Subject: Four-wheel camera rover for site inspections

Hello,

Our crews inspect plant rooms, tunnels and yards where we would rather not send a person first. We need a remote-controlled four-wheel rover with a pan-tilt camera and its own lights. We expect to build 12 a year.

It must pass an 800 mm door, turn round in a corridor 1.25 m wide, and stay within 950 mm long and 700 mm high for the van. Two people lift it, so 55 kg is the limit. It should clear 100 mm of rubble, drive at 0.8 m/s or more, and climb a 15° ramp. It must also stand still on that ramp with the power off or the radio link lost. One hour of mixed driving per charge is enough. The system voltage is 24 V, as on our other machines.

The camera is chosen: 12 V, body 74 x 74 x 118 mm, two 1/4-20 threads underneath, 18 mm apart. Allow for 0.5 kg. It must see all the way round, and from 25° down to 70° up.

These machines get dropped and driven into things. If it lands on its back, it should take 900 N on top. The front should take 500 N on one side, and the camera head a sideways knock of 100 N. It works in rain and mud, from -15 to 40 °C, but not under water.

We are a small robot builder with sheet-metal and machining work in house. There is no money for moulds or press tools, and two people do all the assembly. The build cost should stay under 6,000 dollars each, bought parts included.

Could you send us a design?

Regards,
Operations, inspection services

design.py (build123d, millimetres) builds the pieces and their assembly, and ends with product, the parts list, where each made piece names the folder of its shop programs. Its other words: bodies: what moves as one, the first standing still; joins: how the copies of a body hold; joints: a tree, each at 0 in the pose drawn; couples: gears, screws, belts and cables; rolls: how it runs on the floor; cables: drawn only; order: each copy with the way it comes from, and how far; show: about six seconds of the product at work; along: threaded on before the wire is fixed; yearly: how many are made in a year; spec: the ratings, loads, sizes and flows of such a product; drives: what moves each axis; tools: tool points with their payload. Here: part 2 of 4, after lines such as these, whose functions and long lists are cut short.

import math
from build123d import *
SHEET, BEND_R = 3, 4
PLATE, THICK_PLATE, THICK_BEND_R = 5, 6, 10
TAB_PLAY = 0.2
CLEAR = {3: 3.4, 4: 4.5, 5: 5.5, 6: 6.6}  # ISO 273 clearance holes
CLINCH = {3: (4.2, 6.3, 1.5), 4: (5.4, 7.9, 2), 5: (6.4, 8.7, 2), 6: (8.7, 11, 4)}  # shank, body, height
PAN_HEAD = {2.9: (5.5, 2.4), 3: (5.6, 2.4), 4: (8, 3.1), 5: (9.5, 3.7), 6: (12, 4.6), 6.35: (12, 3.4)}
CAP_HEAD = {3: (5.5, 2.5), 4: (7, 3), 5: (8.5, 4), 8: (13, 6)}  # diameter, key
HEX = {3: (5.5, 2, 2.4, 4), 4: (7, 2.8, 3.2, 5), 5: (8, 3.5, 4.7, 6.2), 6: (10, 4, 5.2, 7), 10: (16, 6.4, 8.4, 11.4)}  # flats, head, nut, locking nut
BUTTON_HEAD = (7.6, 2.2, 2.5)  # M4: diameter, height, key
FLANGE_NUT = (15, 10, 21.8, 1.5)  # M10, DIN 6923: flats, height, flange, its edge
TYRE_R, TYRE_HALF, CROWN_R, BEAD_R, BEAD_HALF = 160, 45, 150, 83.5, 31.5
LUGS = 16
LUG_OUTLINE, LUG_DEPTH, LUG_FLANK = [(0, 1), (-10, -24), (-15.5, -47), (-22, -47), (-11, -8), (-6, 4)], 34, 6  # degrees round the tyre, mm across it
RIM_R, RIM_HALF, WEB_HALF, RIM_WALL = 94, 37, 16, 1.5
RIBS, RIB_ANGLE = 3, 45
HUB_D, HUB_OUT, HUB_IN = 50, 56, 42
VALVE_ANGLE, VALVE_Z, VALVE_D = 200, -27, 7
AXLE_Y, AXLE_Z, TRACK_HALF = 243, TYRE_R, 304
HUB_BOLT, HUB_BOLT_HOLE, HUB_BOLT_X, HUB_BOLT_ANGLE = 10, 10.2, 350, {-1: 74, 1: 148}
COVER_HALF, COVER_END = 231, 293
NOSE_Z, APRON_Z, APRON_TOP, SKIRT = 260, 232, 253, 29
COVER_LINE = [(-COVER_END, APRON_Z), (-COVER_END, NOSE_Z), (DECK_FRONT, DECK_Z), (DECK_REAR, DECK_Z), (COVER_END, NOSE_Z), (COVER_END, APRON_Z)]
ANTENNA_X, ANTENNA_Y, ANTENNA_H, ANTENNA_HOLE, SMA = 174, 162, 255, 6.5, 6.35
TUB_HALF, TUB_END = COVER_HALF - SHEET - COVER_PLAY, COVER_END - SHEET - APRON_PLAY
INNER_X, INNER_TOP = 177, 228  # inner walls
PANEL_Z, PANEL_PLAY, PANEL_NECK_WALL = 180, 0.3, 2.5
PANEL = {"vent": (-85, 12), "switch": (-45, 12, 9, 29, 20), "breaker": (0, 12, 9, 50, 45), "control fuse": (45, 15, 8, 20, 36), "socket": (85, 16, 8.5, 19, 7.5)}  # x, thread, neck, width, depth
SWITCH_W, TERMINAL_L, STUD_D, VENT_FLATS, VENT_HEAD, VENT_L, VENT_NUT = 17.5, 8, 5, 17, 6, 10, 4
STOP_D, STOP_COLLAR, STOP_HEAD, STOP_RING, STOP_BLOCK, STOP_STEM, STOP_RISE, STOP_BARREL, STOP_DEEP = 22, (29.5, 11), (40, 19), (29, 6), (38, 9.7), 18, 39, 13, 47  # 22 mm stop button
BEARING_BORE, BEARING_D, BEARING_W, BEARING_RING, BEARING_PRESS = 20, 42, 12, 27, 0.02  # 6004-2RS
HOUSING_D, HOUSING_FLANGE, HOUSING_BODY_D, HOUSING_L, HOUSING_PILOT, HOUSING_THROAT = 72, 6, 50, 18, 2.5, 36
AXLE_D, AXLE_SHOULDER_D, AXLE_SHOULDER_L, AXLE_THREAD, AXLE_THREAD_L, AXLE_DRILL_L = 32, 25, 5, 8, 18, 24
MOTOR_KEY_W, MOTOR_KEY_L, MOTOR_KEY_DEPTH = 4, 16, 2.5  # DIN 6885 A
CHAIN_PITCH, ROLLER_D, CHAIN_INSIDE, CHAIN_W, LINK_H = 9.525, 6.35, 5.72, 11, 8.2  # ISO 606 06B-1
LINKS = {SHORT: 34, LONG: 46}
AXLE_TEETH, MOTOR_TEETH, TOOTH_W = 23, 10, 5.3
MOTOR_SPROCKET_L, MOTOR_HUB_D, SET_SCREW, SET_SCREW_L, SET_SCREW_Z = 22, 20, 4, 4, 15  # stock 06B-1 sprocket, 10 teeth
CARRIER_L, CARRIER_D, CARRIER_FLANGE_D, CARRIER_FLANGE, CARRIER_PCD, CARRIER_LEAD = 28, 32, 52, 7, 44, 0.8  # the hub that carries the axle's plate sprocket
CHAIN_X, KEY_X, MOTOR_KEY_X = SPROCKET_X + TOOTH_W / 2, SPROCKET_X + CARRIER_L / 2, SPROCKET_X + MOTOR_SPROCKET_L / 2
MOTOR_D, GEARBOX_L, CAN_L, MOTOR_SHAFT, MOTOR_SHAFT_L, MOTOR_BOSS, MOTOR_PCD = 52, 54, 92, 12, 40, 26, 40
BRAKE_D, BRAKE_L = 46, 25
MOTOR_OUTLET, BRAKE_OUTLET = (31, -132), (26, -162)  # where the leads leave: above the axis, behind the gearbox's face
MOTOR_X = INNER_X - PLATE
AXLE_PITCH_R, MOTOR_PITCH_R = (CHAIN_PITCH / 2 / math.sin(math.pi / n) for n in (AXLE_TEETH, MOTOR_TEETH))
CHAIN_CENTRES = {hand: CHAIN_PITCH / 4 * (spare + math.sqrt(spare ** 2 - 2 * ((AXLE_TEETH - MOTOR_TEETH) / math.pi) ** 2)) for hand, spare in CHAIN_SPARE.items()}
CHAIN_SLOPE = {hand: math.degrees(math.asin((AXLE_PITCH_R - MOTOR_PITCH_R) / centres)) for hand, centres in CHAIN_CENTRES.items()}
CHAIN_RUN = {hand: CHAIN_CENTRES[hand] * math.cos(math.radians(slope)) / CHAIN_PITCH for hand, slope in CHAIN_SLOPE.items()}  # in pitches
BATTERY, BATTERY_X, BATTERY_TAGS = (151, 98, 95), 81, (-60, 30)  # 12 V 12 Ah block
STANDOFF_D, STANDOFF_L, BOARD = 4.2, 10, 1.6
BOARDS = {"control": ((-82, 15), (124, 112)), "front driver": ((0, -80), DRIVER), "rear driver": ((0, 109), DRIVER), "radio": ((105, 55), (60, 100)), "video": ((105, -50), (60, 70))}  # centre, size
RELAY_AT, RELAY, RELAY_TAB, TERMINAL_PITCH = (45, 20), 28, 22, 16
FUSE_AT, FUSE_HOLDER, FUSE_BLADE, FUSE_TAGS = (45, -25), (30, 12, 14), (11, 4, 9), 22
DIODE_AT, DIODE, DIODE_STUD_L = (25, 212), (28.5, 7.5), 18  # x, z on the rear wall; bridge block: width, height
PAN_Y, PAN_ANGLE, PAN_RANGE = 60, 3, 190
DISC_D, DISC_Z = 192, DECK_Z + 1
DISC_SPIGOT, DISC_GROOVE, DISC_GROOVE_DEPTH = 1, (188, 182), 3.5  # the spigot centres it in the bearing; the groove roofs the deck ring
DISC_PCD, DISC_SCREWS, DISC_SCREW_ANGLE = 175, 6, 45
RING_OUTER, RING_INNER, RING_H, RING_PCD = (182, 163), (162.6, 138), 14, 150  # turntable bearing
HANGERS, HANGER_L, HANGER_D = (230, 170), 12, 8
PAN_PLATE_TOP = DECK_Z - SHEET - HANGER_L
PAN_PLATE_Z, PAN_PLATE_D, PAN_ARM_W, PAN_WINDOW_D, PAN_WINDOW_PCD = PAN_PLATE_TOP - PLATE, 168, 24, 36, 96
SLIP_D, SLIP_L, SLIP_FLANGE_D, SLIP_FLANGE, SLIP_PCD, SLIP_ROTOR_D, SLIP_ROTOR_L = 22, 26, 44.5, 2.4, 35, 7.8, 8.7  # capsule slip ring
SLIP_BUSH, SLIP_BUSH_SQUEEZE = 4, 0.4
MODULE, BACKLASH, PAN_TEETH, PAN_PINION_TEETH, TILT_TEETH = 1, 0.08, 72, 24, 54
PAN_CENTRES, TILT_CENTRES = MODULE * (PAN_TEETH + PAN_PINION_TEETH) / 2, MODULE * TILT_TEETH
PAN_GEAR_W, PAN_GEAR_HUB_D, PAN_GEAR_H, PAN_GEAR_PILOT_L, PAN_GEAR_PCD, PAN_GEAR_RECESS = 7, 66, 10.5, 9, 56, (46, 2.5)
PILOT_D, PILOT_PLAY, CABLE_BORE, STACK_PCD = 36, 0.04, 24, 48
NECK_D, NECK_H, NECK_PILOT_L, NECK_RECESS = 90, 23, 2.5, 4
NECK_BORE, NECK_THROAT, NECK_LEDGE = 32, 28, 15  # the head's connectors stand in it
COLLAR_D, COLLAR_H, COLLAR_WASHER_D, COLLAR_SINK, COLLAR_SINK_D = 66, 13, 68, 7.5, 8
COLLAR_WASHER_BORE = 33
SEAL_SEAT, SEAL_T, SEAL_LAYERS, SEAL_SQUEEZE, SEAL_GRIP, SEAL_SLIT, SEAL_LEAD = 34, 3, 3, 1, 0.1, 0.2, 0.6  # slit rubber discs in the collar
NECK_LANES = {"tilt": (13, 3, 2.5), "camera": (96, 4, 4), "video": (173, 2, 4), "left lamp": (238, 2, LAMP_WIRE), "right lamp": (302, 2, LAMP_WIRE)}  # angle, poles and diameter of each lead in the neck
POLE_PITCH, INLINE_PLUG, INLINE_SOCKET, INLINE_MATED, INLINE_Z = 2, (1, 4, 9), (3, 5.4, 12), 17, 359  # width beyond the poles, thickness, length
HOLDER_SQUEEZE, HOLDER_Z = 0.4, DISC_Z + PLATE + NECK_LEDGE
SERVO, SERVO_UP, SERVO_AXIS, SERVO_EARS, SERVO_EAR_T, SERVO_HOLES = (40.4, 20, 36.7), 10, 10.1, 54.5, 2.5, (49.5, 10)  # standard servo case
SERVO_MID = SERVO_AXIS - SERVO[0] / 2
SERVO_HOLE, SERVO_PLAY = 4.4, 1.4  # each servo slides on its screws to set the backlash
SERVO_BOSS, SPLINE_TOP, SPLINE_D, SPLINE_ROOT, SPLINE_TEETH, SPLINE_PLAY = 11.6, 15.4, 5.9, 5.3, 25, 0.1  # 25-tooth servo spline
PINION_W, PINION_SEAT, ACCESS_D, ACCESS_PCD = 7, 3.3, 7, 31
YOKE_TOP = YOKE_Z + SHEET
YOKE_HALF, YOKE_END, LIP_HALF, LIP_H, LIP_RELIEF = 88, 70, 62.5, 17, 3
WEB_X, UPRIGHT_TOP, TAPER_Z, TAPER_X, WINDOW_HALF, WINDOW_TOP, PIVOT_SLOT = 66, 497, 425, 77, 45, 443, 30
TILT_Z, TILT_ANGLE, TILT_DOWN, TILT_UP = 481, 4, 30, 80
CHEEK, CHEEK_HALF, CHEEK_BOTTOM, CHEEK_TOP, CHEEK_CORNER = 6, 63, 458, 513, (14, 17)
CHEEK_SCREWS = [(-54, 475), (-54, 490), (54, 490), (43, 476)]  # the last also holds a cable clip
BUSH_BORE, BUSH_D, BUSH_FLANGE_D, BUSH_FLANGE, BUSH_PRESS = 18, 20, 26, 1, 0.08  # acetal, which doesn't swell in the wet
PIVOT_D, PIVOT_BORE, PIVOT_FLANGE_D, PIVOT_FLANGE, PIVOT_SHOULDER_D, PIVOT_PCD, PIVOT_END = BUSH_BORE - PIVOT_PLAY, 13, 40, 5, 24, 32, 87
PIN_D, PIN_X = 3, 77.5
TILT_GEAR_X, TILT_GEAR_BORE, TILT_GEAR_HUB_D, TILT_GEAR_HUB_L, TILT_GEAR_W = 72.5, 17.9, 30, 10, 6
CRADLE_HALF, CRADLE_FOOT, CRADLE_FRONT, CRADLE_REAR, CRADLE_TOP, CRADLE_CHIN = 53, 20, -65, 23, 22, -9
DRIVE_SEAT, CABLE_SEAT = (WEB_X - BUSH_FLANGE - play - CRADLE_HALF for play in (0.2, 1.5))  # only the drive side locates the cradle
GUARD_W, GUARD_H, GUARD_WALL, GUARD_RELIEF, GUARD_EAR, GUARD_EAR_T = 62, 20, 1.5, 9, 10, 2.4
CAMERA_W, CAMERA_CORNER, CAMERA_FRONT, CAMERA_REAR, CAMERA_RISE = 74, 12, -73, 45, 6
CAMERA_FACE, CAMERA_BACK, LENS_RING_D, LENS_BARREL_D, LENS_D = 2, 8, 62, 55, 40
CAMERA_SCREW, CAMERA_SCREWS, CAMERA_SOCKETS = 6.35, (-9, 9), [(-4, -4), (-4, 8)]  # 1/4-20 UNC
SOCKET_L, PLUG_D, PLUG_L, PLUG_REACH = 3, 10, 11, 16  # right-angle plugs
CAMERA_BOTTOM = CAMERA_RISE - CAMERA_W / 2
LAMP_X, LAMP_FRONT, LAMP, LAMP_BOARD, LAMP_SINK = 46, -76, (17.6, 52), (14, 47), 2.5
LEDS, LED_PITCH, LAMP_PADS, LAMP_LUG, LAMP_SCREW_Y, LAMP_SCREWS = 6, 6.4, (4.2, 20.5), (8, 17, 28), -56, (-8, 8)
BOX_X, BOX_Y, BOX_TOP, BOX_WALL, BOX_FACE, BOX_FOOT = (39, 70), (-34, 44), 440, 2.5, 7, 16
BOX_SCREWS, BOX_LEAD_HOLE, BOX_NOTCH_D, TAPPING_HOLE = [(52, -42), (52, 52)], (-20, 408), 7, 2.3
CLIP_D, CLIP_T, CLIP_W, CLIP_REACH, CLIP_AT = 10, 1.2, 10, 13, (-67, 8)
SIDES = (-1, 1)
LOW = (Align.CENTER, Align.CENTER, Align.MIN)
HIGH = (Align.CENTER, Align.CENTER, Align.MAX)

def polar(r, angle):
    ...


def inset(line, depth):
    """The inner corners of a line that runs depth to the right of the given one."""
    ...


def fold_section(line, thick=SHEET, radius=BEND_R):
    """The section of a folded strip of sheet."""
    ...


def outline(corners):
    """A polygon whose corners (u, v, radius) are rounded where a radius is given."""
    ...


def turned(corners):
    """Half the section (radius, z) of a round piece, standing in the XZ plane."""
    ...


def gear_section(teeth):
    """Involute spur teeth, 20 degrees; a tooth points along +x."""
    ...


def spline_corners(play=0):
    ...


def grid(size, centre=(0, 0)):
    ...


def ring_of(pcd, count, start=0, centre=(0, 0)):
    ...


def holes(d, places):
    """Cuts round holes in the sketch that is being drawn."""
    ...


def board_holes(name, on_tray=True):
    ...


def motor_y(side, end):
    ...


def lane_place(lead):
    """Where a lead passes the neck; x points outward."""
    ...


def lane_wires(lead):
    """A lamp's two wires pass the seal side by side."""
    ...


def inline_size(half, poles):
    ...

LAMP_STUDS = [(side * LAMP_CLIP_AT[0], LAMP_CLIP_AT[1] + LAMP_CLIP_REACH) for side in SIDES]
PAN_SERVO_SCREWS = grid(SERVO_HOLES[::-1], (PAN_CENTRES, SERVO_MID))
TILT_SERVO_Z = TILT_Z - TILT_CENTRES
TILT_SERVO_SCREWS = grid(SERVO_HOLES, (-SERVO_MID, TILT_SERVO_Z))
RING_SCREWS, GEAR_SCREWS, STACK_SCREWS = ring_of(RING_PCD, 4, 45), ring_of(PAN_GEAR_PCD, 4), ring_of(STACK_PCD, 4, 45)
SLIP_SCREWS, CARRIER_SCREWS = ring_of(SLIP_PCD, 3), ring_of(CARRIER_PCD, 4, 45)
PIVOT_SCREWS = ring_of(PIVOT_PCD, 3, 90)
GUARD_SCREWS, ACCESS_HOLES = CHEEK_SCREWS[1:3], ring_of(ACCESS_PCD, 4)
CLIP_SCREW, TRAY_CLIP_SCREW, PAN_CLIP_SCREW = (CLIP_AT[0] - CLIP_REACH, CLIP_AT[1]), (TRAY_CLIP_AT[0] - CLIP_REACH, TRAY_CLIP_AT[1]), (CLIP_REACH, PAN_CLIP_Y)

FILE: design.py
# ---- Pan stage

def make_pan_plate():
    reach, angle = math.hypot(*HANGERS), math.degrees(math.atan2(HANGERS[1], HANGERS[0]))
    with BuildPart() as plate:
        with BuildSketch():
            Circle(PAN_PLATE_D / 2)
            for side in SIDES:
                SlotCenterToCenter(reach, PAN_ARM_W, rotation=side * angle)
            Circle((SLIP_D + PANEL_PLAY) / 2, mode=Mode.SUBTRACT)
            holes(PAN_WINDOW_D, ring_of(PAN_WINDOW_PCD, 6, 90)[:3])
            with Locations((PAN_CENTRES, SERVO_MID)):
                Rectangle(SERVO[1] + SERVO_PLAY, SERVO[0] + 0.8, mode=Mode.SUBTRACT)
            holes(CLEAR[4], RING_SCREWS)
            holes(3, grid(HANGERS) + PAN_SERVO_SCREWS + SLIP_SCREWS)  # tapped M3
            holes(4, [PAN_CLIP_SCREW])  # tapped M4
        extrude(amount=PLATE)
    return plate.part


def make_slip_ring_bush():
    """A rubber washer, tight in the gear and on the slip ring's rotor, which it turns without loading its bearings."""
    with BuildPart() as bush:
        with BuildSketch():
            Circle((CABLE_BORE + SLIP_BUSH_SQUEEZE) / 2)
            Circle((SLIP_ROTOR_D - SLIP_BUSH_SQUEEZE) / 2, mode=Mode.SUBTRACT)
        extrude(amount=SLIP_BUSH)
    return bush.part


def make_turntable():
    """z = 0 is the face of the spigot, on which the gear lies."""
    with BuildPart() as disc:
        with BuildSketch():
            Circle(DISC_D / 2)
            Circle(PILOT_D / 2, mode=Mode.SUBTRACT)  # bored H7 for the gear's pilot
            holes(CLEAR[3], ring_of(DISC_PCD, DISC_SCREWS, DISC_SCREW_ANGLE))
            holes(4, GEAR_SCREWS + STACK_SCREWS)  # tapped M4
        extrude(amount=DISC_SPIGOT + PLATE)
        for outside, inside, depth in ((DISC_D, RING_OUTER[1] - PILOT_PLAY, DISC_SPIGOT), (*DISC_GROOVE, DISC_SPIGOT + DISC_GROOVE_DEPTH)):
            with BuildSketch():
                Circle(outside / 2)
                Circle(inside / 2, mode=Mode.SUBTRACT)
            extrude(amount=depth, mode=Mode.SUBTRACT)
    return disc.part


def make_pan_gear():
    teeth, pilot, top = gear_section(PAN_TEETH), (PILOT_D - PILOT_PLAY) / 2, PAN_GEAR_H + PAN_GEAR_PILOT_L
    hub = turned([(0, PAN_GEAR_W), (PAN_GEAR_HUB_D / 2, PAN_GEAR_W), (PAN_GEAR_HUB_D / 2, PAN_GEAR_H), (pilot, PAN_GEAR_H), (pilot, top - 0.5), (pilot - 0.5, top), (0, top)])
    with BuildPart() as gear:
        extrude(teeth, amount=PAN_GEAR_W, dir=(0, 0, 1))
        revolve(hub, Axis.Z)
        Cylinder(PAN_GEAR_RECESS[0] / 2, PAN_GEAR_RECESS[1], align=LOW, mode=Mode.SUBTRACT)  # room for the slip ring's screws
        Hole(CABLE_BORE / 2)
        chamfer([e for e in gear.edges().filter_by(GeomType.CIRCLE) if abs(e.radius - CABLE_BORE / 2) < 0.01], 1)
        with Locations(*GEAR_SCREWS):
            Hole(CLEAR[4] / 2)
    return gear.part


def pinion(teeth, access=()):
    """A gear that sits on a servo's spline and is held by its screw; a driver reaches the servo through the access holes."""
    section = gear_section(teeth)
    with BuildPart() as gear:
        extrude(section, amount=PINION_W, dir=(0, 0, 1))
        with BuildSketch():
            Polygon(*spline_corners(SPLINE_PLAY), align=None)
        extrude(amount=PINION_SEAT, mode=Mode.SUBTRACT)
        Hole(CLEAR[3] / 2)
        for place in access:
            with Locations(place):
                Hole(ACCESS_D / 2)
    return gear.part


def make_pan_pinion():
    return pinion(PAN_PINION_TEETH)


def make_neck():
    bore, throat, recess, pilot, rim, top = NECK_BORE / 2, NECK_THROAT / 2, PILOT_D / 2, (PILOT_D - PILOT_PLAY) / 2, NECK_D / 2, NECK_H + NECK_PILOT_L
    section = turned([(bore, NECK_LEDGE), (throat, NECK_LEDGE), (throat, NECK_RECESS), (recess, NECK_RECESS), (recess, 0.5), (recess + 0.5, 0), (rim - 0.5, 0), (rim, 0.5), (rim, NECK_H - 0.5), (rim - 0.5, NECK_H), (pilot, NECK_H), (pilot, top - 0.5), (pilot - 0.5, top), (bore + 0.5, top), (bore, top - 0.5)])
    with BuildPart() as neck:
        revolve(section, Axis.Z)
        with Locations(*STACK_SCREWS):
            Hole(CLEAR[4] / 2)
    return neck.part


def make_collar():
    bore, seat, rim, ledge = NECK_BORE / 2, SEAL_SEAT / 2, COLLAR_D / 2, COLLAR_H - SEAL_LAYERS * SEAL_T
    section = turned([(bore, 0), (rim, 0), (rim, COLLAR_H - 1), (rim - 1, COLLAR_H), (seat + SEAL_LEAD, COLLAR_H), (seat, COLLAR_H - SEAL_LEAD), (seat, ledge), (bore, ledge)])
    with BuildPart() as collar:
        revolve(section, Axis.Z)
        with Locations(*[(x, y, COLLAR_H) for x, y in STACK_SCREWS]):
            CounterBoreHole(CLEAR[4] / 2, COLLAR_SINK_D / 2, COLLAR_SINK)
    return collar.part


def make_collar_washer():
    with BuildPart() as washer:
        with BuildSketch():
            Circle(COLLAR_WASHER_D / 2)
            Circle(COLLAR_WASHER_BORE / 2, mode=Mode.SUBTRACT)
            holes(CLEAR[4], STACK_SCREWS)
        extrude(amount=SHEET)
    return washer.part


def make_neck_seal():
    """One layer of a split grommet. The plugged-in leads are laid in through its slits, which the collar then presses shut; it ends flush, and pulls out again."""
    with BuildPart() as seal:
        with BuildSketch():
            Circle((SEAL_SEAT + SEAL_SQUEEZE) / 2)
            for lead, (_, _, d) in NECK_LANES.items():
                with Locations(*[lane_place(lead) * Pos(0, y) for y in lane_wires(lead)]):
                    Circle((d - SEAL_GRIP) / 2, mode=Mode.SUBTRACT)
                    Rectangle(SEAL_SEAT / 2, SEAL_SLIT, align=(Align.MIN, Align.CENTER), mode=Mode.SUBTRACT)
        extrude(amount=SEAL_T)
    return seal.part


def make_connector_holder():
    """A rubber disc that keeps the head's five connectors upright in the neck, and lifts out with them."""
    with BuildPart() as holder:
        with BuildSketch():
            Circle((NECK_BORE + HOLDER_SQUEEZE) / 2)
            for lead, (_, poles, _) in NECK_LANES.items():
                with Locations(lane_place(lead)):
                    RectangleRounded(*[size - HOLDER_SQUEEZE for size in inline_size(INLINE_SOCKET, poles)[:2]], 0.5, mode=Mode.SUBTRACT)
        extrude(amount=SEAL_T)
    return holder.part


# ---- Yoke, cradle and lamps

def make_yoke_base():
    section = fold_section([(YOKE_END, LIP_H), (YOKE_END, 0), (-YOKE_END, 0), (-YOKE_END, LIP_H)])
    with BuildPart() as base:
        with BuildSketch():
            Rectangle(2 * YOKE_HALF, 2 * YOKE_END)
            with Locations(*[(0, end * YOKE_END) for end in SIDES]):  # room for the lips and their reliefs
                RectangleRounded(2 * (LIP_HALF + LIP_RELIEF), 2 * (SHEET + BEND_R + 2), 1.4, mode=Mode.SUBTRACT)
        extrude(amount=SHEET)
        extrude(Plane.YZ * section, amount=LIP_HALF, both=True)
        for d, places in ((PILOT_D + TAB_PLAY, [(0, 0)]), (CLEAR[4], STACK_SCREWS), (CLEAR[3], BOX_SCREWS), (CLINCH[4][0], [CLIP_SCREW])):
            with Locations(*places):
                Hole(d / 2)
    return base.part


def upright(side):
    """A channel with tapered flanges, at the height where it stands; side 1 is the rover's left."""
    web = WEB_X - SHEET
    section = fold_section([(YOKE_HALF, -YOKE_END), (web, -YOKE_END), (web, YOKE_END), (YOKE_HALF, YOKE_END)])
    with BuildPart() as channel:
        extrude(Plane.XY.offset(YOKE_TOP) * section, amount=UPRIGHT_TOP - YOKE_TOP, dir=(0, 0, 1))
        with BuildSketch(Plane.XZ):
            Polygon((YOKE_HALF, TAPER_Z), (YOKE_HALF, UPRIGHT_TOP), (TAPER_X, UPRIGHT_TOP), align=None)
        extrude(amount=YOKE_END, both=True, mode=Mode.SUBTRACT)
        with BuildSketch(Plane.YZ.offset(web)):
            with Locations((0, YOKE_TOP)):
                RectangleRounded(2 * WINDOW_HALF, 2 * (WINDOW_TOP - YOKE_TOP), 2)
            with Locations((0, UPRIGHT_TOP)):  # the pivot drops in from above
                SlotCenterToCenter(2 * (UPRIGHT_TOP - TILT_Z), PIVOT_SLOT, rotation=90)
            with Locations(*CHEEK_SCREWS):
                Circle(CLINCH[4][0] / 2)
        extrude(amount=SHEET, mode=Mode.SUBTRACT)
        if side < 0:
            mirror(about=Plane.YZ, mode=Mode.REPLACE)
    return channel.part


def make_left_upright():
    return upright(1)


def make_right_upright():
    return upright(-1)


def make_cheek():
    half = [(CHEEK_HALF, CHEEK_BOTTOM), (CHEEK_HALF, CHEEK_TOP - CHEEK_CORNER[1]), (CHEEK_HALF - CHEEK_CORNER[0], CHEEK_TOP)]
    with BuildPart() as cheek:
        with BuildSketch():
            Polygon(*half, *[(-y, z) for y, z in half[::-1]], align=None)
            holes(BUSH_D, [(0, TILT_Z)])  # reamed H7 for the bush
            holes(CLEAR[4], CHEEK_SCREWS)
        extrude(amount=CHEEK)
    return cheek.part


def make_cradle():
    under = CAMERA_BOTTOM - SHEET
    fold = under + SHEET + BEND_R
    section = fold_section([(CRADLE_HALF, fold + 1), (CRADLE_HALF, under), (-CRADLE_HALF, under), (-CRADLE_HALF, fold + 1)])
    cheek = outline([(CRADLE_FOOT, fold + 1), (CRADLE_REAR, CRADLE_CHIN), (CRADLE_REAR, CRADLE_TOP, 8), (CRADLE_FRONT, CRADLE_TOP, 2), (CRADLE_FRONT, CRADLE_CHIN, 2), (-CRADLE_FOOT, CRADLE_CHIN - 6, 4), (-CRADLE_FOOT, fold + 1)])
    with BuildPart() as cradle:
        extrude(Plane.XZ * section, amount=CRADLE_FOOT, both=True)
        with BuildSketch(Plane.YZ.offset(CRADLE_HALF - SHEET), Plane.YZ.offset(-CRADLE_HALF)):
            add(cheek)
            Circle((TILT_GEAR_BORE + TAB_PLAY) / 2, mode=Mode.SUBTRACT)
            holes(3, PIVOT_SCREWS)  # tapped M3
            holes(CLEAR[3], [(LAMP_SCREW_Y, CAMERA_RISE + z) for z in LAMP_SCREWS])
        extrude(amount=SHEET, dir=(1, 0, 0))
        with Locations(*[(0, y, CAMERA_BOTTOM) for y in CAMERA_SCREWS]):
            Hole(CLEAR[6] / 2, SHEET)
        with Locations(*[(x, y, CAMERA_BOTTOM) for x, y in LAMP_STUDS]):  # clinch studs M4 for the clips of the lamps' leads
            Hole(4 / 2, SHEET)
    return cradle.part


def pivot(seat, pinned):
    """A hollow stub shaft; z = 0 is the face that lies on the cradle."""
    bore, journal, flange, shoulder = PIVOT_BORE / 2, PIVOT_D / 2, PIVOT_FLANGE_D / 2, PIVOT_SHOULDER_D / 2
    end = PIVOT_END - CRADLE_HALF
    section = turned([(bore + 0.5, -SHEET), (journal - 0.5, -SHEET), (journal, 0.5 - SHEET), (journal, 0), (flange, 0), (flange, PIVOT_FLANGE), (shoulder, PIVOT_FLANGE), (shoulder, seat), (journal, seat), (journal, end - 0.5), (journal - 0.5, end), (bore + 0.5, end), (bore, end - 0.5), (bore, 0.5 - SHEET)])
    with BuildPart() as shaft:
        revolve(section, Axis.Z)
        with PolarLocations(PIVOT_PCD / 2, len(PIVOT_SCREWS)):
            Hole(CLEAR[3] / 2)
        if pinned:
            with Locations(Location((0, 0, PIN_X - CRADLE_HALF), (0, 90, 0))):
                Hole(PIN_D / 2)
    return shaft.part


def make_cable_pivot():
    return pivot(CABLE_SEAT, False)


def make_drive_pivot():
    return pivot(DRIVE_SEAT, True)


def make_tilt_gear():
    teeth = gear_section(TILT_TEETH)
    with BuildPart() as gear:
        Cylinder(TILT_GEAR_HUB_D / 2, TILT_GEAR_HUB_L, align=LOW)
        extrude(Plane.XY.offset(TILT_GEAR_HUB_L) * teeth, amount=TILT_GEAR_W, dir=(0, 0, 1))
        Hole(TILT_GEAR_BORE / 2)
        chamfer([e for e in gear.edges().filter_by(GeomType.CIRCLE) if abs(e.radius - TILT_GEAR_BORE / 2) < 0.01], 0.5)
        with Locations(Location((0, 0, PIN_X - TILT_GEAR_X), (0, 90, 0))):
            Hole(PIN_D / 2)
    return gear.part


def make_tilt_pinion():
    return pinion(TILT_TEETH, ACCESS_HOLES)


def make_gear_guard():
    """Covers the mesh of the tilt gears. Drawn flat like the cheek, on which z = 0 lies."""
    (span, height), middle = GUARD_SCREWS[1], (0, (TILT_Z + TILT_SERVO_Z) / 2)
    with BuildPart() as guard:
        with BuildSketch():
            with Locations(middle):
                SlotCenterToCenter(TILT_CENTRES, GUARD_W, rotation=90)
            with Locations((0, height + GUARD_EAR / 2)):
                Rectangle(GUARD_W, GUARD_W, align=(Align.CENTER, Align.MIN), mode=Mode.SUBTRACT)
        extrude(amount=GUARD_H)
        with BuildSketch():
            with Locations((0, height)):
                SlotCenterToCenter(2 * span, GUARD_EAR)
            holes(CLEAR[4], GUARD_SCREWS)
        extrude(amount=GUARD_EAR_T)
        with BuildSketch():
            with Locations(middle):
                SlotCenterToCenter(TILT_CENTRES, GUARD_W - 2 * GUARD_WALL, rotation=90)
        extrude(amount=GUARD_H - GUARD_WALL, mode=Mode.SUBTRACT)
        with Locations((0, CHEEK_BOTTOM)):  # room for the servo
            Box(2 * GUARD_W, 2 * GUARD_W, GUARD_RELIEF, align=(Align.CENTER, Align.MAX, Align.MIN), mode=Mode.SUBTRACT)
        with Locations((0, TILT_SERVO_Z)):
            Hole(4)
    return guard.part


def make_servo_housing():
    (x0, x1), (y0, y1), corner = BOX_X, BOX_Y, (Align.MIN, Align.MIN, Align.MIN)
    with BuildPart() as housing:
        with Locations((x0, y0, YOKE_TOP)):
            Box(x1 - x0, y1 - y0, BOX_TOP - YOKE_TOP, align=corner)
        fillet(housing.edges().filter_by(Axis.Z), 1.5)
        with Locations((x0, y0 - BOX_FOOT, YOKE_TOP)):
            Box(WEB_X - SHEET - 1 - x0, y1 - y0 + 2 * BOX_FOOT, SHEET, align=corner)
        with Locations((x0 + BOX_WALL, y0 + BOX_WALL, YOKE_TOP)):
            Box(x1 - x0 - BOX_WALL - BOX_FACE, y1 - y0 - 2 * BOX_WALL, BOX_TOP - YOKE_TOP - BOX_WALL, align=corner, mode=Mode.SUBTRACT)
        with BuildSketch(Plane.YZ.offset(x1)):  # window and pilot holes for a standard servo
            with Locations((-SERVO_MID, TILT_SERVO_Z)):
                Rectangle(SERVO[0] + 0.8, SERVO[1] + SERVO_PLAY)
            with Locations((-SERVO_AXIS - 0.4, TILT_SERVO_Z)):  # its lead passes here
                Circle(BOX_NOTCH_D / 2)
            with Locations(*TILT_SERVO_SCREWS):
                Circle(TAPPING_HOLE / 2)
        extrude(amount=-BOX_FACE, mode=Mode.SUBTRACT)
        with Locations(Location((x0, *BOX_LEAD_HOLE), (0, -90, 0))):
            Hole(4.5, BOX_WALL)
        with Locations(*[(x, y, YOKE_TOP + SHEET) for x, y in BOX_SCREWS]):
            Hole(CLEAR[3] / 2, SHEET)
    return housing.part


def make_lamp_housing():
    """The light leaves along +z; y is up."""
    depth = CRADLE_FRONT - LAMP_FRONT
    with BuildPart() as housing:
        Box(*LAMP, depth, align=HIGH)
        fillet(housing.edges().filter_by(Axis.Z), 1.5)
        with Locations((0, 0, -depth)):  # lug inside the cradle
            Box(LAMP_LUG[0], LAMP_LUG[2], LAMP_LUG[1], align=HIGH)
        Box(LAMP_BOARD[0] + 0.4, LAMP_BOARD[1] + 0.4, LAMP_SINK, align=HIGH, mode=Mode.SUBTRACT)
        with BuildSketch():  # ways for the leads
            with Locations(*[(0, end * LAMP_PADS[1]) for end in SIDES]):
                SlotCenterToCenter(LAMP_PADS[0], 4.5)
        extrude(amount=-depth, mode=Mode.SUBTRACT)
        with Locations(*[Location((0, y, LAMP_FRONT - LAMP_SCREW_Y), (0, 90, 0)) for y in LAMP_SCREWS]):
            Hole(TAPPING_HOLE / 2)
    return housing.part


def make_lamp_board():
    with BuildPart() as board:
        Box(*LAMP_BOARD, BOARD, align=LOW)
    return board.part


def make_control_board():
    with BuildPart() as board:
        with BuildSketch():
            Rectangle(*BOARDS["control"][1])
            holes(3.2, board_holes("control", False))
        extrude(amount=BOARD)
    return board.part


# ---- Bought wheels

def carcass_section(under):
    """The tyre's section, so far under its outer skin, closed across the rim."""
    bead = BEAD_R + (under > 6) * (under - 6)
    with BuildSketch(Plane.XZ) as section:
        with BuildLine():
            for s in SIDES:
                lip, shoulder = (RIM_R + 1, s * (RIM_HALF - RIM_WALL - under)), (CROWN_R - 6 - under * 0.8, s * (TYRE_HALF - 5 - under * 0.7))
                Polyline((bead, 0), (bead, s * (BEAD_HALF - under)), (BEAD_R + 4.5, s * (RIM_HALF - RIM_WALL - under)), lip)
                ThreePointArc(lip, (120, s * (TYRE_HALF - under)), shoulder)
            ThreePointArc(shoulder, (CROWN_R - under, 0), (shoulder[0], -shoulder[1]))
        make_face()
    return section.sketch


def make_tyre():
    skin, air = carcass_section(0), carcass_section(6)
    middle = (LUG_OUTLINE[0][0] + LUG_OUTLINE[3][0]) / 2
    half = [(CROWN_R - 4, 0), (CROWN_R - 10, TYRE_HALF - 8), (CROWN_R - 20, TYRE_HALF - 4), (CROWN_R - 20, TYRE_HALF - 1.5), (TYRE_R - 0.5, TYRE_HALF - 3)]
    with BuildPart() as lug:
        for depth, flank in ((0, 0), (LUG_DEPTH, LUG_FLANK)):
            with BuildSketch(Plane.YZ.offset(TYRE_R + 1 - depth)):
                Polygon(*[((TYRE_R - depth) * math.tan(math.radians(a - middle)) + flank * (1 if k < 3 else -1), z) for k, (a, z) in enumerate(LUG_OUTLINE)], align=None)
        loft(ruled=True)
        with BuildSketch(Plane.XZ.rotated((0, 0, 180))):
            with BuildLine():
                Polyline(*[(r, -z) for r, z in half[:0:-1]], *half)
                ThreePointArc(half[-1], (TYRE_R, 0), (half[-1][0], -half[-1][1]))
            make_face()
        revolve(axis=Axis.Z, mode=Mode.INTERSECT)
    pair = [lug.part.rotate(Axis.Z, middle), lug.part.mirror(Plane.XY).rotate(Axis.Z, middle + 180 / LUGS)]
    with BuildPart() as tyre:
        revolve(skin, Axis.Z)
        with PolarLocations(0, LUGS):
            add(pair)
        revolve(air, Axis.Z, mode=Mode.SUBTRACT)
    return tyre.part


def valve_place():
    return Rot(0, 0, VALVE_ANGLE) * Location((BEAD_R + 0.5, 0, VALVE_Z + 7), (0, -130, 0))


def make_inner_tube():
    skin, air = carcass_section(6), carcass_section(7.5)
    with BuildPart() as tube:
        revolve(skin, Axis.Z)
        with Locations(valve_place()):
            Cylinder(VALVE_D / 2, 24, align=LOW)
        revolve(air, Axis.Z, mode=Mode.SUBTRACT)
    return tube.part

def make_rim():
    """Two pressed dishes on a hub tube; the outer face is at +z, the cross bolt lies along x."""
    hub, well = HUB_D / 2, BEAD_R - RIM_WALL
    dish = [(hub, WEB_HALF + 3), (hub + 4, WEB_HALF), (well - 1, WEB_HALF, 7), (well, BEAD_HALF + 0.6, 5), (BEAD_R + 4, RIM_HALF, 5), (RIM_R, RIM_HALF, 0.7), (RIM_R, RIM_HALF - RIM_WALL, 0.7), (BEAD_R + 4.5, RIM_HALF - RIM_WALL), (BEAD_R, BEAD_HALF)]
    section = turned(dish + [(c[0], -c[1], *c[2:]) for c in dish[::-1]])
    hollow = turned([(hub, WEB_HALF - RIM_WALL), (well, WEB_HALF - RIM_WALL), (well, RIM_WALL - WEB_HALF), (hub, RIM_WALL - WEB_HALF)])
    with BuildPart() as rib:
        with Locations(Location((54, 0, WEB_HALF - 14.5), (0, 90, 0))):
            Cylinder(18, 54)
        with Locations((well + 5, 0, WEB_HALF)):
            Sphere(15, rotation=(0, 90, 0))
        with Locations((0, 0, WEB_HALF - 1)):
            Cylinder(well + 0.7, 16, align=LOW, mode=Mode.INTERSECT)
    with BuildPart() as rim:
        revolve(section, Axis.Z)
        with PolarLocations(0, RIBS, RIB_ANGLE):
            add(rib.part)
        revolve(hollow, Axis.Z, mode=Mode.SUBTRACT)
        with Locations((0, 0, -HUB_IN)):
            Cylinder(hub, HUB_IN + HUB_OUT, align=LOW)
        Hole(AXLE_D / 2 + 0.1)
        chamfer(rim.edges().group_by(Axis.Z)[-1] + rim.edges().group_by(Axis.Z)[0], 1)
        with Locations(Location((0, 0, HUB_BOLT_X - TRACK_HALF), (0, 90, 0))):
            Hole(HUB_BOLT_HOLE / 2)
        with Locations(valve_place()):
            Cylinder(VALVE_D / 2 + 0.5, 30, mode=Mode.SUBTRACT)
    return rim.part


# ---- Bought drive parts

def make_ring(bore, outside, height):
    with BuildPart() as ring:
        Cylinder(outside / 2, height, align=LOW)
        Hole(bore / 2)
    return ring.part


def make_bearing_ring(bore, outside, seat):
    with BuildPart() as ring:
        Cylinder(outside / 2, BEARING_W, align=LOW)
        Hole(bore / 2)
        chamfer([e for e in ring.edges().filter_by(GeomType.CIRCLE) if abs(e.radius - seat / 2) < 0.01], 0.6)
    return ring.part


def make_gearmotor():
    with BuildPart() as motor:
        Cylinder(MOTOR_D / 2, GEARBOX_L, align=HIGH)
        with Locations((0, 0, -GEARBOX_L)):
            Cylinder(MOTOR_D / 2 - 0.5, CAN_L, align=HIGH)
        fillet(motor.edges().group_by(Axis.Z)[0], 2)
        Cylinder(MOTOR_BOSS / 2, 4, align=LOW)
        with Locations((0, 0, MOTOR_OUTLET[1])):
            Box(MOTOR_OUTLET[0], 8, 12, align=(Align.MIN, Align.CENTER, Align.CENTER))
        with Locations(*ring_of(MOTOR_PCD, 4, 45)):
            Hole(2.5, 10)
        Hole(MOTOR_SHAFT / 2 + 0.05, 10)
    return motor.part


def make_motor_brake():
    """On the motor's rear shaft: springs close it, and its coil opens it."""
    with BuildPart() as brake:
        with Locations((0, 0, -GEARBOX_L - CAN_L)):
            Cylinder(BRAKE_D / 2, BRAKE_L, align=HIGH)
        chamfer(brake.edges().group_by(Axis.Z)[0], 1)
        with Locations((0, 0, BRAKE_OUTLET[1])):
            Box(BRAKE_OUTLET[0], 6, 6, align=(Align.MIN, Align.CENTER, Align.CENTER))
    return brake.part


def make_motor_shaft():
    with BuildPart() as shaft:
        with Locations((0, 0, -10)):
            Cylinder(MOTOR_SHAFT / 2, MOTOR_SHAFT_L + 10, align=LOW)
        chamfer(shaft.edges().group_by(Axis.Z)[-1], 0.5)
        with BuildSketch(Plane.YZ.offset(MOTOR_SHAFT / 2 - MOTOR_KEY_DEPTH)):
            with Locations((0, MOTOR_KEY_X - MOTOR_X)):
                SlotOverall(MOTOR_KEY_L, MOTOR_KEY_W, rotation=90)
        extrude(amount=MOTOR_KEY_W, mode=Mode.SUBTRACT)
    return shaft.part


def sprocket_section(teeth, pitch_r):
    """A gap points along +x."""
    seat = ROLLER_D / 2 + 0.05
    with BuildSketch() as section:
        Circle(pitch_r + 0.35 * ROLLER_D)
        with PolarLocations(pitch_r, teeth):
            Circle(seat, mode=Mode.SUBTRACT)
            Polygon((-0.5 * seat, -0.866 * seat), (seat, -1.732 * seat), (seat, 1.732 * seat), (-0.5 * seat, 0.866 * seat), align=None, mode=Mode.SUBTRACT)
    return section.sketch


def make_axle_sprocket():
    teeth = sprocket_section(AXLE_TEETH, AXLE_PITCH_R)
    with BuildPart() as sprocket:
        extrude(teeth, amount=TOOTH_W)
        Hole(CARRIER_D / 2)
        with Locations(*CARRIER_SCREWS):
            Hole(CLEAR[4] / 2)
    return sprocket.part


def make_motor_sprocket():
    teeth = sprocket_section(MOTOR_TEETH, MOTOR_PITCH_R)
    with BuildPart() as sprocket:
        extrude(teeth, amount=TOOTH_W)
        Cylinder(MOTOR_HUB_D / 2, MOTOR_SPROCKET_L, align=LOW)
        Hole(MOTOR_SHAFT / 2 + 0.01)
        Box(MOTOR_SHAFT / 2 + 1.8, MOTOR_KEY_W, MOTOR_SPROCKET_L, align=(Align.MIN, Align.CENTER, Align.MIN), mode=Mode.SUBTRACT)
        with Locations(Location((0, 0, SET_SCREW_Z), (-90, 0, 0))):
            Cylinder(SET_SCREW / 2, MOTOR_HUB_D / 2, align=LOW, mode=Mode.SUBTRACT)
    return sprocket.part


def chain_pins(hand):
    """Each pin of the loop, clockwise from the top of the axle's sprocket."""
    links, slope, run, motor = LINKS[hand], CHAIN_SLOPE[hand], CHAIN_RUN[hand], Vector(CHAIN_CENTRES[hand], 0)
    wrap, top, pins = MOTOR_TEETH * (0.5 - slope / 180), 90 - slope, []
    for s in range(links):
        if s < run:
            pins.append(polar(AXLE_PITCH_R, top) + polar(s * CHAIN_PITCH, -slope))
        elif s < run + wrap:
            pins.append(motor + polar(MOTOR_PITCH_R, top - (s - run) * 360 / MOTOR_TEETH))
        elif s < 2 * run + wrap:
            pins.append(motor + polar(MOTOR_PITCH_R, -top) - polar((s - run - wrap) * CHAIN_PITCH, slope))
        else:
            pins.append(polar(AXLE_PITCH_R, top + (links - s) * 360 / AXLE_TEETH))
    return pins


def make_chain(hand):
    pins = chain_pins(hand)
    links = [Location((a + b) / 2, (0, 0, math.degrees(math.atan2(b.Y - a.Y, b.X - a.X)))) for a, b in zip(pins, pins[1:] + pins[:1])]
    plate = (CHAIN_W - CHAIN_INSIDE) / 4
    with BuildPart() as chain:
        with Locations(*pins):
            Cylinder(ROLLER_D / 2, CHAIN_W)
        for first, z in ((0, CHAIN_INSIDE / 2), (1, CHAIN_INSIDE / 2 + plate + 0.1)):
            with BuildSketch(Plane.XY.offset(z), Plane.XY.offset(-z - plate)):
                with Locations(*links[first::2]):
                    SlotCenterToCenter(CHAIN_PITCH, LINK_H)
            extrude(amount=plate)
    return chain.part


def make_key(width, length):
    with BuildPart() as key:
        with BuildSketch():
            SlotOverall(length, width)
        extrude(amount=width)
    return key.part


def make_turntable_ring(sizes, tapped, d, z):
    with BuildPart() as ring:
        Cylinder(sizes[0] / 2, RING_H, align=LOW)
        Hole(sizes[1] / 2)
        with Locations(*[(x, y, z) for x, y in tapped]):
            Hole(d / 2, 10)
    return ring.part


def make_slip_ring():
    """The stator; z = 0 is the underside of its flange."""
    with BuildPart() as stator:
        Cylinder(SLIP_FLANGE_D / 2, SLIP_FLANGE, align=LOW)
        Cylinder(SLIP_D / 2, SLIP_L - SLIP_FLANGE, align=HIGH)
        with Locations(*SLIP_SCREWS):
            Hole(CLEAR[3] / 2)
        with Locations((0, 0, SLIP_FLANGE)):
            Hole(SLIP_ROTOR_D / 2 + 0.05, SLIP_ROTOR_L)
    return stator.part


def make_slip_ring_rotor():
    with BuildPart() as rotor:
        with Locations((0, 0, SLIP_FLANGE)):
            Cylinder(SLIP_ROTOR_D / 2, 2 * SLIP_ROTOR_L)
    return rotor.part


def make_servo_case():
    """The ears' underside is z = 0, the output's axis is z."""
    with BuildPart() as case:
        with Locations((SERVO_MID, 0, SERVO_UP)):
            Box(*SERVO, align=HIGH)
        fillet(case.edges().filter_by(Axis.Z), 1)
        with BuildSketch():
            with Locations((SERVO_MID, 0)):
                RectangleRounded(SERVO_EARS, SERVO[1], 1.6)
            holes(SERVO_HOLE, grid(SERVO_HOLES, (SERVO_MID, 0)))
        extrude(amount=SERVO_EAR_T)
        Cylinder(6.5, SERVO_BOSS, align=LOW)
        with Locations((0, 0, SERVO_BOSS)):
            Hole(SPLINE_D / 2 + 0.05, 4)
    return case.part


def make_servo_output():
    with BuildPart() as output:
        with Locations((0, 0, SERVO_BOSS)):
            Cylinder(SPLINE_D / 2, 4, align=HIGH)
        with BuildSketch(Plane.XY.offset(SERVO_BOSS)):
            Polygon(*spline_corners(), align=None)
        extrude(amount=SPLINE_TOP - SERVO_BOSS)
        with Locations((0, 0, SPLINE_TOP)):
            Hole(1.5, 6)
    return output.part


def make_bush(bore, outside, length, flange):
    with BuildPart() as bush:
        Cylinder(outside / 2, length, align=HIGH)
        Cylinder(flange / 2, BUSH_FLANGE, align=LOW)
        Hole(bore / 2 + 0.02)
    return bush.part


# ---- Bought camera; the lens looks along +z, y is up, z = 0 is the front face

CAMERA_L = CAMERA_REAR - CAMERA_FRONT


def camera_section(less=0):
    with BuildSketch() as section:
        Rectangle(CAMERA_W - 2 * less, CAMERA_W - 2 * less)
        chamfer(section.vertices(), CAMERA_CORNER - 0.6 * less)
    return section.sketch


def make_camera_body():
    skin, seam = camera_section(), camera_section(0.6)
    with BuildPart() as body:
        extrude(Plane.XY.offset(-CAMERA_FACE) * skin, amount=CAMERA_FACE + CAMERA_BACK - CAMERA_L)
        with BuildSketch(Plane.XY.offset(-12), Plane.XY.offset(CAMERA_BACK + 5 - CAMERA_L)):  # seams of the end frames
            add(skin)
            add(seam, mode=Mode.SUBTRACT)
        extrude(amount=0.8, mode=Mode.SUBTRACT)
        with Locations(*[Location((x, CAMERA_W / 2, z), (-90, 0, 0)) for x, z in grid((30, 82), (0, -58))]):  # sunk lid screws
            CounterBoreHole(0.8, 2.4, 0.6, 1.6)
        with Locations(*[Location((x, CAMERA_W / 2, -50), (-90, 0, 0)) for x in (-14, 14)]):
            Hole(1, 3)
        with Locations(*[Location((0, -CAMERA_W / 2, CAMERA_FRONT - y), (90, 0, 0)) for y in CAMERA_SCREWS]):
            Hole(CAMERA_SCREW / 2, 8)
    return body.part


def make_camera_face():
    skin = camera_section()
    with BuildPart() as face:
        extrude(skin, amount=-CAMERA_FACE)
        Cylinder(LENS_BARREL_D / 2, 2, align=LOW)
        with Locations((0, 0, 2)):
            CounterSinkHole(LENS_D / 2, LENS_D / 2 + 2, 3.5, 90)
    return face.part


def make_lens_ring():
    with BuildPart() as ring:
        Cylinder(LENS_RING_D / 2, 3, align=LOW)
        chamfer(ring.edges().group_by(Axis.Z)[-1], 1.2)
        Hole(LENS_BARREL_D / 2)
    return ring.part


def make_lens():
    with BuildPart() as lens:
        with BuildSketch(Plane.XZ):
            with BuildLine():
                Polyline((0, 1.5), (0, -1.5), (LENS_D / 2, -1.5), (LENS_D / 2, -0.5))
                TangentArc((0, 1.5), (LENS_D / 2, -0.5), tangent=(1, 0))
            make_face()
        revolve(axis=Axis.Z)
    return lens.part


def make_camera_back():
    skin = camera_section()
    with BuildPart() as back:
        extrude(Plane.XY.offset(-CAMERA_L) * skin, amount=CAMERA_BACK)
        chamfer(back.edges().group_by(Axis.Z)[0], 1.5)
        with Locations(*[(x, y - CAMERA_RISE, -CAMERA_L) for x, y in CAMERA_SOCKETS]):  # a socket for video, one for supply and control
            Cylinder(4.5, SOCKET_L, align=HIGH)
    return back.part


def make_camera_plug():
    """It stands on its socket at z = 0; the cable leaves along +x."""
    with BuildPart() as plug:
        Cylinder(PLUG_D / 2, PLUG_L, align=LOW)
        fillet(plug.edges().group_by(Axis.Z)[-1], 1)
        with Locations(Location((0, 0, PLUG_L / 2), (0, 90, 0))):
            Cylinder(3.5, PLUG_REACH, align=LOW)
    return plug.part


# ---- Bought electrics

def make_antenna():
    section = turned([(0, 12), (8, 12, 1.5), (8.5, 24), (7.5, 24), (7.5, 25.5), (9.5, 26), (9.5, 125, 100), (5, 198, 100), (4.5, 238), (4, 238), (4, 239), (4.6, 239), (4.6, ANTENNA_H, 4), (0, ANTENNA_H)])
    with BuildPart() as antenna:
        revolve(section, Axis.Z)
    return antenna.part


def make_antenna_coupling():
    with BuildPart() as coupling:
        with Locations((0, 0, 3.5)):
            Cylinder(5.5, 8.5, align=LOW)
            Hole(SMA / 2, 7)
    return coupling.part


def make_panel_body(name, round_body=True, studs=False):
    """A part that is pushed through a panel from behind (-z) and held by a nut; z = 0 is the panel's front."""
    _, d, neck, flange, behind = PANEL[name]
    with BuildPart() as body:
        with Locations((0, 0, -SHEET)):
            Cylinder(d / 2, SHEET + neck, align=LOW)
            if round_body:
                Cylinder(flange / 2, behind, align=HIGH)
            else:
                Box(flange, SWITCH_W, behind, align=HIGH)
        with Locations((0, 0, -SHEET - behind)):
            with GridLocations(flange / 2, 0, 2, 1):
                if studs:
                    Cylinder(STUD_D / 2, TERMINAL_L, align=HIGH)
                else:
                    Box(0.8, 4.8, TERMINAL_L, align=HIGH)
        with Locations((0, 0, neck)):
            Hole(d / 2 - PANEL_NECK_WALL, neck + SHEET)
    return body.part


def make_stop_body():
    with BuildPart() as body:
        Cylinder(STOP_COLLAR[0] / 2, STOP_COLLAR[1], align=LOW)
        fillet(body.edges().group_by(Axis.Z)[-1], 1.2)
        Cylinder(STOP_D / 2, STOP_BARREL, align=HIGH)
        with Locations((0, 0, STOP_COLLAR[1])):
            Hole(STOP_STEM / 2, STOP_COLLAR[1])
    return body.part


def make_stop_head():
    with BuildPart() as head:
        with Locations((0, 0, STOP_RISE)):
            Cylinder(STOP_HEAD[0] / 2, STOP_HEAD[1], align=HIGH)
            fillet(head.edges().group_by(Axis.Z)[-1], STOP_HEAD[1] / 2)
            Cylinder(STOP_STEM / 2, STOP_RISE - STOP_COLLAR[1] / 2, align=HIGH)
    return head.part


def make_stop_contacts():
    with BuildPart() as contacts:
        with Locations((0, 0, -STOP_BARREL)):
            Box(STOP_COLLAR[0], STOP_COLLAR[0], 6, align=HIGH)
            fillet(contacts.edges().filter_by(Axis.Z), 2)
        with Locations((0, 0, -STOP_DEEP)):
            Box(*STOP_BLOCK, STOP_DEEP - STOP_BARREL - 6, align=LOW)
    return contacts.part


def make_breather():
    head = hexagon(VENT_FLATS, VENT_HEAD)
    with BuildPart() as breather:
        add(head)
        Cylinder(PANEL["vent"][1] / 2, VENT_L, align=HIGH)
        with Locations((0, 0, VENT_HEAD - 1.5)):  # the air's way, out under the cap
            Cylinder(3.5, VENT_L + VENT_HEAD, align=HIGH, mode=Mode.SUBTRACT)
        with Locations(Location((0, 0, VENT_HEAD / 2), (90, 0, 0))):
            Hole(1)
    return breather.part


def make_antenna_jack():
    with BuildPart() as jack:
        with BuildSketch(Plane.XY.offset(-SHEET)):
            RegularPolygon(5.5, 6, major_radius=False)
        extrude(amount=-2.5)
        Cylinder(SMA / 2, 20)
    return jack.part


def make_panel_nut(d, flats_across, height):
    with BuildPart() as nut:
        with BuildSketch():
            RegularPolygon(flats_across / 2, 6, major_radius=False)
            Circle(d / 2, mode=Mode.SUBTRACT)
        extrude(amount=height)
    return nut.part


def make_knob(name, d, height):
    _, thread_d, neck, *_ = PANEL[name]
    with BuildPart() as knob:
        Cylinder(thread_d / 2 - PANEL_NECK_WALL, neck, align=LOW)
        with Locations((0, 0, neck)):
            Cylinder(d / 2, height, align=LOW)
        fillet(knob.edges().group_by(Axis.Z)[-1], min(d, height) * 0.4)
    return knob.part


def make_battery():
    with BuildPart() as battery:
        Box(*BATTERY, align=LOW)
        fillet(battery.edges().filter_by(Axis.Z), 4)
        with Locations(*[(BATTERY_TAGS[0], end * BATTERY_TAGS[1], BATTERY[2]) for end in SIDES]):
            Box(8, 8, 6, align=LOW)
    return battery.part


MODULE_PARTS = {  # x, y, length, width, height of what stands on each bought board
    **dict.fromkeys(("front driver", "rear driver"), [(0, 22, 62, 12, 16), (0, -24, 24, 8, 10), *[(x, -2, 2, 30, 18) for x in range(-35, 36, 7)]]),
    "radio": [(0, 8, 44, 44, 5), (0, -38, 16, 20, 14), (-22, -25, 9, 12, 11), (-15, 40, 6, 6, 8), (15, 40, 6, 6, 8)],
    "video": [(0, -10, 26, 26, 4), (0, 24, 16, 20, 14), (-22, 10, 9, 12, 11), (-22, -10, 10, 10, 13)]}


def make_module(name):
    with BuildPart() as module:
        with BuildSketch():
            RectangleRounded(*BOARDS[name][1], 2)
            holes(3.2, board_holes(name, False))
        extrude(amount=BOARD)
        for x, y, *size in MODULE_PARTS[name]:
            with Locations((x, y, BOARD)):
                Box(*size, align=LOW)
    return module.part


def make_relay():
    with BuildPart() as relay:
        Box(RELAY, RELAY, RELAY, align=LOW)
        fillet(relay.edges().filter_by(Axis.Z), 2)
        with BuildSketch():
            with Locations((-RELAY_TAB / 2, 0)):
                SlotCenterToCenter(RELAY_TAB, 14)
            holes(CLEAR[4], [(-RELAY_TAB, 0)])
        extrude(amount=2)
        terminals = [(x, y, RELAY) for x, y in grid((TERMINAL_PITCH, TERMINAL_PITCH))]
        with Locations(*terminals[:2]):  # coil
            Box(6.3, 0.8, TERMINAL_L, align=LOW)
        with Locations(*terminals[2:]):  # contact
            Cylinder(STUD_D / 2, TERMINAL_L, align=LOW)
    return relay.part


def make_brake_fuse():
    with BuildPart() as holder:
        Box(*FUSE_HOLDER, align=LOW)
        fillet(holder.edges().filter_by(Axis.Z), 2)
        with BuildSketch():
            with Locations((-RELAY_TAB / 2, 0)):
                SlotCenterToCenter(RELAY_TAB, FUSE_HOLDER[1] - 2)
            holes(CLEAR[4], [(-RELAY_TAB, 0)])
        extrude(amount=2)
        with Locations((0, 0, FUSE_HOLDER[2])):
            Box(*FUSE_BLADE, align=LOW)
            with GridLocations(FUSE_TAGS, 0, 2, 1):
                Box(0.8, 6.3, TERMINAL_L, align=LOW)
    return holder.part


def make_inline_socket(poles):
    """Its leads come in at z = 0, and the plug from above."""
    with BuildPart() as socket:
        Box(*inline_size(INLINE_SOCKET, poles), align=LOW)
        fillet(socket.edges().filter_by(Axis.Z), 0.7)
        with Locations((0, 0, INLINE_MATED)):
            Box(*inline_size(INLINE_PLUG, poles), align=HIGH, mode=Mode.SUBTRACT)
    return socket.part


def make_inline_plug(poles):
    """Drawn as it sits in its socket. The largest, 9 by 4, passes the pivot's bushes and the yoke's clips."""
    with BuildPart() as plug:
        with Locations((0, 0, INLINE_MATED)):
            Box(*inline_size(INLINE_PLUG, poles), align=HIGH)
        fillet(plug.edges().filter_by(Axis.Z), 0.5)
    return plug.part


def make_return_diode():
    width, height = DIODE
    with BuildPart() as diode:
        Box(width, width, height, align=LOW)
        fillet(diode.edges().filter_by(Axis.Z), 2)
        Hole(CLEAR[4] / 2)
        with Locations(*[(x, y, height) for x, y in grid((TERMINAL_PITCH, TERMINAL_PITCH))]):
            Box(6.3, 0.8, TERMINAL_L, align=LOW)
    return diode.part


def make_cable_clip(d=CLIP_D, reach=CLIP_REACH):
    """The cable runs along y above the origin; the screw is at +x."""
    loop = d / 2 + CLIP_T
    with BuildPart() as clip:
        with BuildSketch(Plane.XZ):
            with Locations((0, loop)):
                Circle(loop)
            Rectangle(reach + 5, 2 * CLIP_T, align=Align.MIN)
            holes(d, [(0, loop)])
        extrude(amount=CLIP_W / 2, both=True)
        fillet(clip.edges().filter_by(Axis.Z).group_by(Axis.X)[-1], 4)
        with Locations((reach, 0)):
            Hole(CLEAR[4] / 2)
    return clip.part


# ---- Standard fasteners

def make_pan_screw(d, length):
    head, height = PAN_HEAD[d]
    with BuildPart() as screw:
        Cylinder(head / 2, height, align=LOW)
        fillet(screw.edges().group_by(Axis.Z)[-1], 0.55 * height)
        Cylinder(d / 2, length, align=HIGH)
        with Locations((0, 0, height)):
            Box(0.55 * head, 0.13 * head, 0.6 * height, align=HIGH, mode=Mode.SUBTRACT)
            Box(0.13 * head, 0.55 * head, 0.6 * height, align=HIGH, mode=Mode.SUBTRACT)
    return screw.part


def make_cap_screw(d, length):
    head, key = CAP_HEAD[d]
    with BuildPart() as screw:
        Cylinder(head / 2, d, align=LOW)
        Cylinder(d / 2, length, align=HIGH)
        with BuildSketch(Plane.XY.offset(d)):
            RegularPolygon(key / 2, 6, major_radius=False)
        extrude(amount=-0.55 * d, mode=Mode.SUBTRACT)
    return screw.part


def make_button_screw(d, length):
    head, height, key = BUTTON_HEAD
    with BuildPart() as screw:
        with BuildSketch(Plane.XZ):
            with BuildLine():
                Polyline((0.2 * head, height), (0, height), (0, -length), (d / 2, -length), (d / 2, 0), (head / 2, 0), (head / 2, 0.15 * height))
                RadiusArc((0.2 * head, height), (head / 2, 0.15 * height), head / 2)
            make_face()
        revolve(axis=Axis.Z)
        with BuildSketch(Plane.XY.offset(height)):
            RegularPolygon(key / 2, 6, major_radius=False)
        extrude(amount=-0.6 * height, mode=Mode.SUBTRACT)
    return screw.part


def make_set_screw():
    with BuildPart() as screw:
        Cylinder(SET_SCREW / 2, SET_SCREW_L, align=HIGH)
        chamfer(screw.edges().group_by(Axis.Z)[0], 0.45)
        with BuildSketch():
            RegularPolygon(SET_SCREW / 4, 6, major_radius=False)
        extrude(amount=-1.5, mode=Mode.SUBTRACT)
    return screw.part


def make_stud(d, length):
    with BuildPart() as stud:
        Cylinder(d / 2, length, align=LOW)
        chamfer(stud.edges().group_by(Axis.Z)[-1], 0.6)
    return stud.part


def hexagon(flats_across, height):
    corner = flats_across / math.sqrt(3)
    drop = (corner - flats_across / 2) * 0.8
    section = turned([(0, 0), (flats_across / 2 - 0.05, 0), (corner + 0.05, drop), (corner + 0.05, height - drop), (flats_across / 2 - 0.05, height), (0, height)])
    with BuildPart() as head:
        with BuildSketch():
            RegularPolygon(corner, 6)
        extrude(amount=height)
        revolve(section, Axis.Z, mode=Mode.INTERSECT)
    return head.part


def make_hex_bolt(d, length):
    head = hexagon(*HEX[d][:2])
    with BuildPart() as bolt:
        Cylinder(d / 2, length, align=HIGH)
        chamfer(bolt.edges().group_by(Axis.Z)[0], 0.6)
        add(head)
    return bolt.part


def make_lock_nut(d):
    flats_across, _, height, whole = HEX[d]
    body = hexagon(flats_across, height)
    with BuildPart() as nut:
        add(body)
        with Locations((0, 0, height)):
            Cone(0.47 * flats_across, 0.4 * flats_across, whole - height, align=LOW)
        Hole(d / 2)
    return nut.part


def make_flange_nut():
    """Without the teeth under its flange"""
    flats_across, height, flange, edge = FLANGE_NUT
    body = hexagon(flats_across, height)
    with BuildPart() as nut:
        add(body)
        Cylinder(flange / 2, edge, align=LOW)
        with Locations((0, 0, edge)):
            Cone(flange / 2, flats_across / 2 - 0.5, edge, align=LOW)
        Hole(HUB_BOLT / 2)
    return nut.part


def make_clinch_nut(d):
    shank, body, height = CLINCH[d]
    with BuildPart() as nut:
        Cylinder(body / 2, height, align=LOW)
        Cylinder(shank / 2, 0.9, align=HIGH)
        Hole(d / 2)
    return nut.part


def make_pin(d, length):
    with BuildPart() as pin:
        Cylinder(d / 2, length, align=LOW)
        chamfer(pin.edges().filter_by(GeomType.CIRCLE), 0.4)
    return pin.part


# ---- Places

UP, DOWN = (0, 0, 1), (0, 0, -1)
PAN = Pos(0, PAN_Y, 0) * Rot(0, 0, PAN_ANGLE)
TILT = PAN * Pos(0, 0, TILT_Z) * Rot(TILT_ANGLE, 0, 0)
CORNERS = {"front right": (-1, -1), "front left": (1, -1), "rear right": (-1, 1), "rear left": (1, 1)}  # side, end
WHEELS = list(CORNERS.values())
AXLE_YS, MOTOR_YS = [end * AXLE_Y for _, end in WHEELS], [motor_y(side, end) for side, end in WHEELS]


def facing(at, z, x=None):
    return Plane(origin=at, x_dir=x, z_dir=z).location


def across(x, y, z, way, turn=0):
    """At a point, z along the rover's x axis (way 1 or -1), x turned from the rearward horizontal toward the top."""
    return facing((x, y, z), (way, 0, 0), (0, math.cos(math.radians(turn)), math.sin(math.radians(turn))))


def on_level(points, z, way=UP, frame=Location()):
    return [frame * facing((x, y, z), way) for x, y in points]


def on_sides(points, x, way=1, frame=Location()):
    """On both sides at x from the middle, looking out (1) or in (-1)."""
    return [frame * across(side * x, y, z, side * way) for side in SIDES for y, z in points]


def on_ends(points, y, way=1, ends=SIDES):
    return [facing((x, end * y, z), (0, end * way, 0)) for end in ends for x, z in points]


def chain_turn(end):
    return 0 if end < 0 else 180


def axle_turn(side, end):
    """The angle of key and hub bolt, to the nearest tooth that puts a gap under each roller."""
    gap, tooth = chain_turn(end) + 90 - CHAIN_SLOPE[side * end], 360 / AXLE_TEETH
    return gap + tooth * round((HUB_BOLT_ANGLE[end] - gap) / tooth)


def motor_turn(side, end):
    run = CHAIN_RUN[side * end]
    return chain_turn(end) + 90 - CHAIN_SLOPE[side * end] - (math.ceil(run) - run) * 360 / MOTOR_TEETH


def on_axles(x, way=1):
    return [across(side * x, end * AXLE_Y, AXLE_Z, side * way, axle_turn(side, end)) for side, end in WHEELS]


def on_motors(x, turn=None):
    """Turned with the motors' shafts, or all to one angle."""
    return [across(side * x, motor_y(side, end), AXLE_Z, side, motor_turn(side, end) if turn is None else turn) for side, end in WHEELS]


def on_chains(hand):
    return [across(side * CHAIN_X, end * AXLE_Y, AXLE_Z, 1, chain_turn(end)) for side, end in WHEELS if side * end == hand]


def at_corners(points, centres, x, way):
    return [across(side * x, y, z, side * way) for (side, _), centre in zip(WHEELS, centres) for y, z in points(centre)]


def on_mitres():
    """Each bead runs up from the skirt's hem toward the fold."""
    hems, tops = inset(COVER_LINE, SKIRT)[1:3], inset(COVER_LINE, SHEET + BEND_R)[1:3]
    return [facing((side * COVER_HALF, (a.X + b.X) / 2, (a.Y + b.Y) / 2), (side, 0, 0), (0, b.X - a.X, b.Y - a.Y)) for side in SIDES for a, b in zip(hems, tops)]


def on_yoke_corners(x, z, way):
    return [PAN * facing((side * x, end * YOKE_END, z), (0, end, 0), way) for end in SIDES for side in SIDES]


def connector(lead):
    """The lamps' connectors stand the other way up, so that no plug fits a wrong socket."""
    upright = PAN * lane_place(lead) * Pos(0, 0, INLINE_Z)
    return upright * Location((0, 0, INLINE_MATED), (180, 0, 0)) if "lamp" in lead else upright


rims = [p * Rot(0, 0, chain_turn(end)) for p, (_, end) in zip(on_axles(TRACK_HALF), WHEELS)]
housings = [across(side * x, end * AXLE_Y, AXLE_Z, side * way, 90) for x, way in ((TUB_HALF, 1), (INNER_X, -1)) for side, end in WHEELS]  # four outer, then four inner
bearings = [p * Pos(0, 0, HOUSING_L - BEARING_W) for p in housings]
motors = on_motors(MOTOR_X, 90)
slip_ring = Pos(0, PAN_Y, PAN_PLATE_TOP)
pan_servo = Pos(PAN_CENTRES, PAN_Y, PAN_PLATE_Z - SERVO_EAR_T) * Rot(0, 0, 90)
pan_output = Pos(pan_servo.position) * Rot(0, 0, (180 / PAN_TEETH - PAN_ANGLE) * PAN_TEETH / PAN_PINION_TEETH)
tilt_servo = PAN * across(BOX_X[1], 0, TILT_SERVO_Z, 1, 180)
tilt_output = PAN * across(BOX_X[1], 0, TILT_SERVO_Z, 1, 90 + 180 / TILT_TEETH - TILT_ANGLE)
camera = TILT * facing((0, CAMERA_FRONT, CAMERA_RISE), (0, -1, 0), (1, 0, 0))
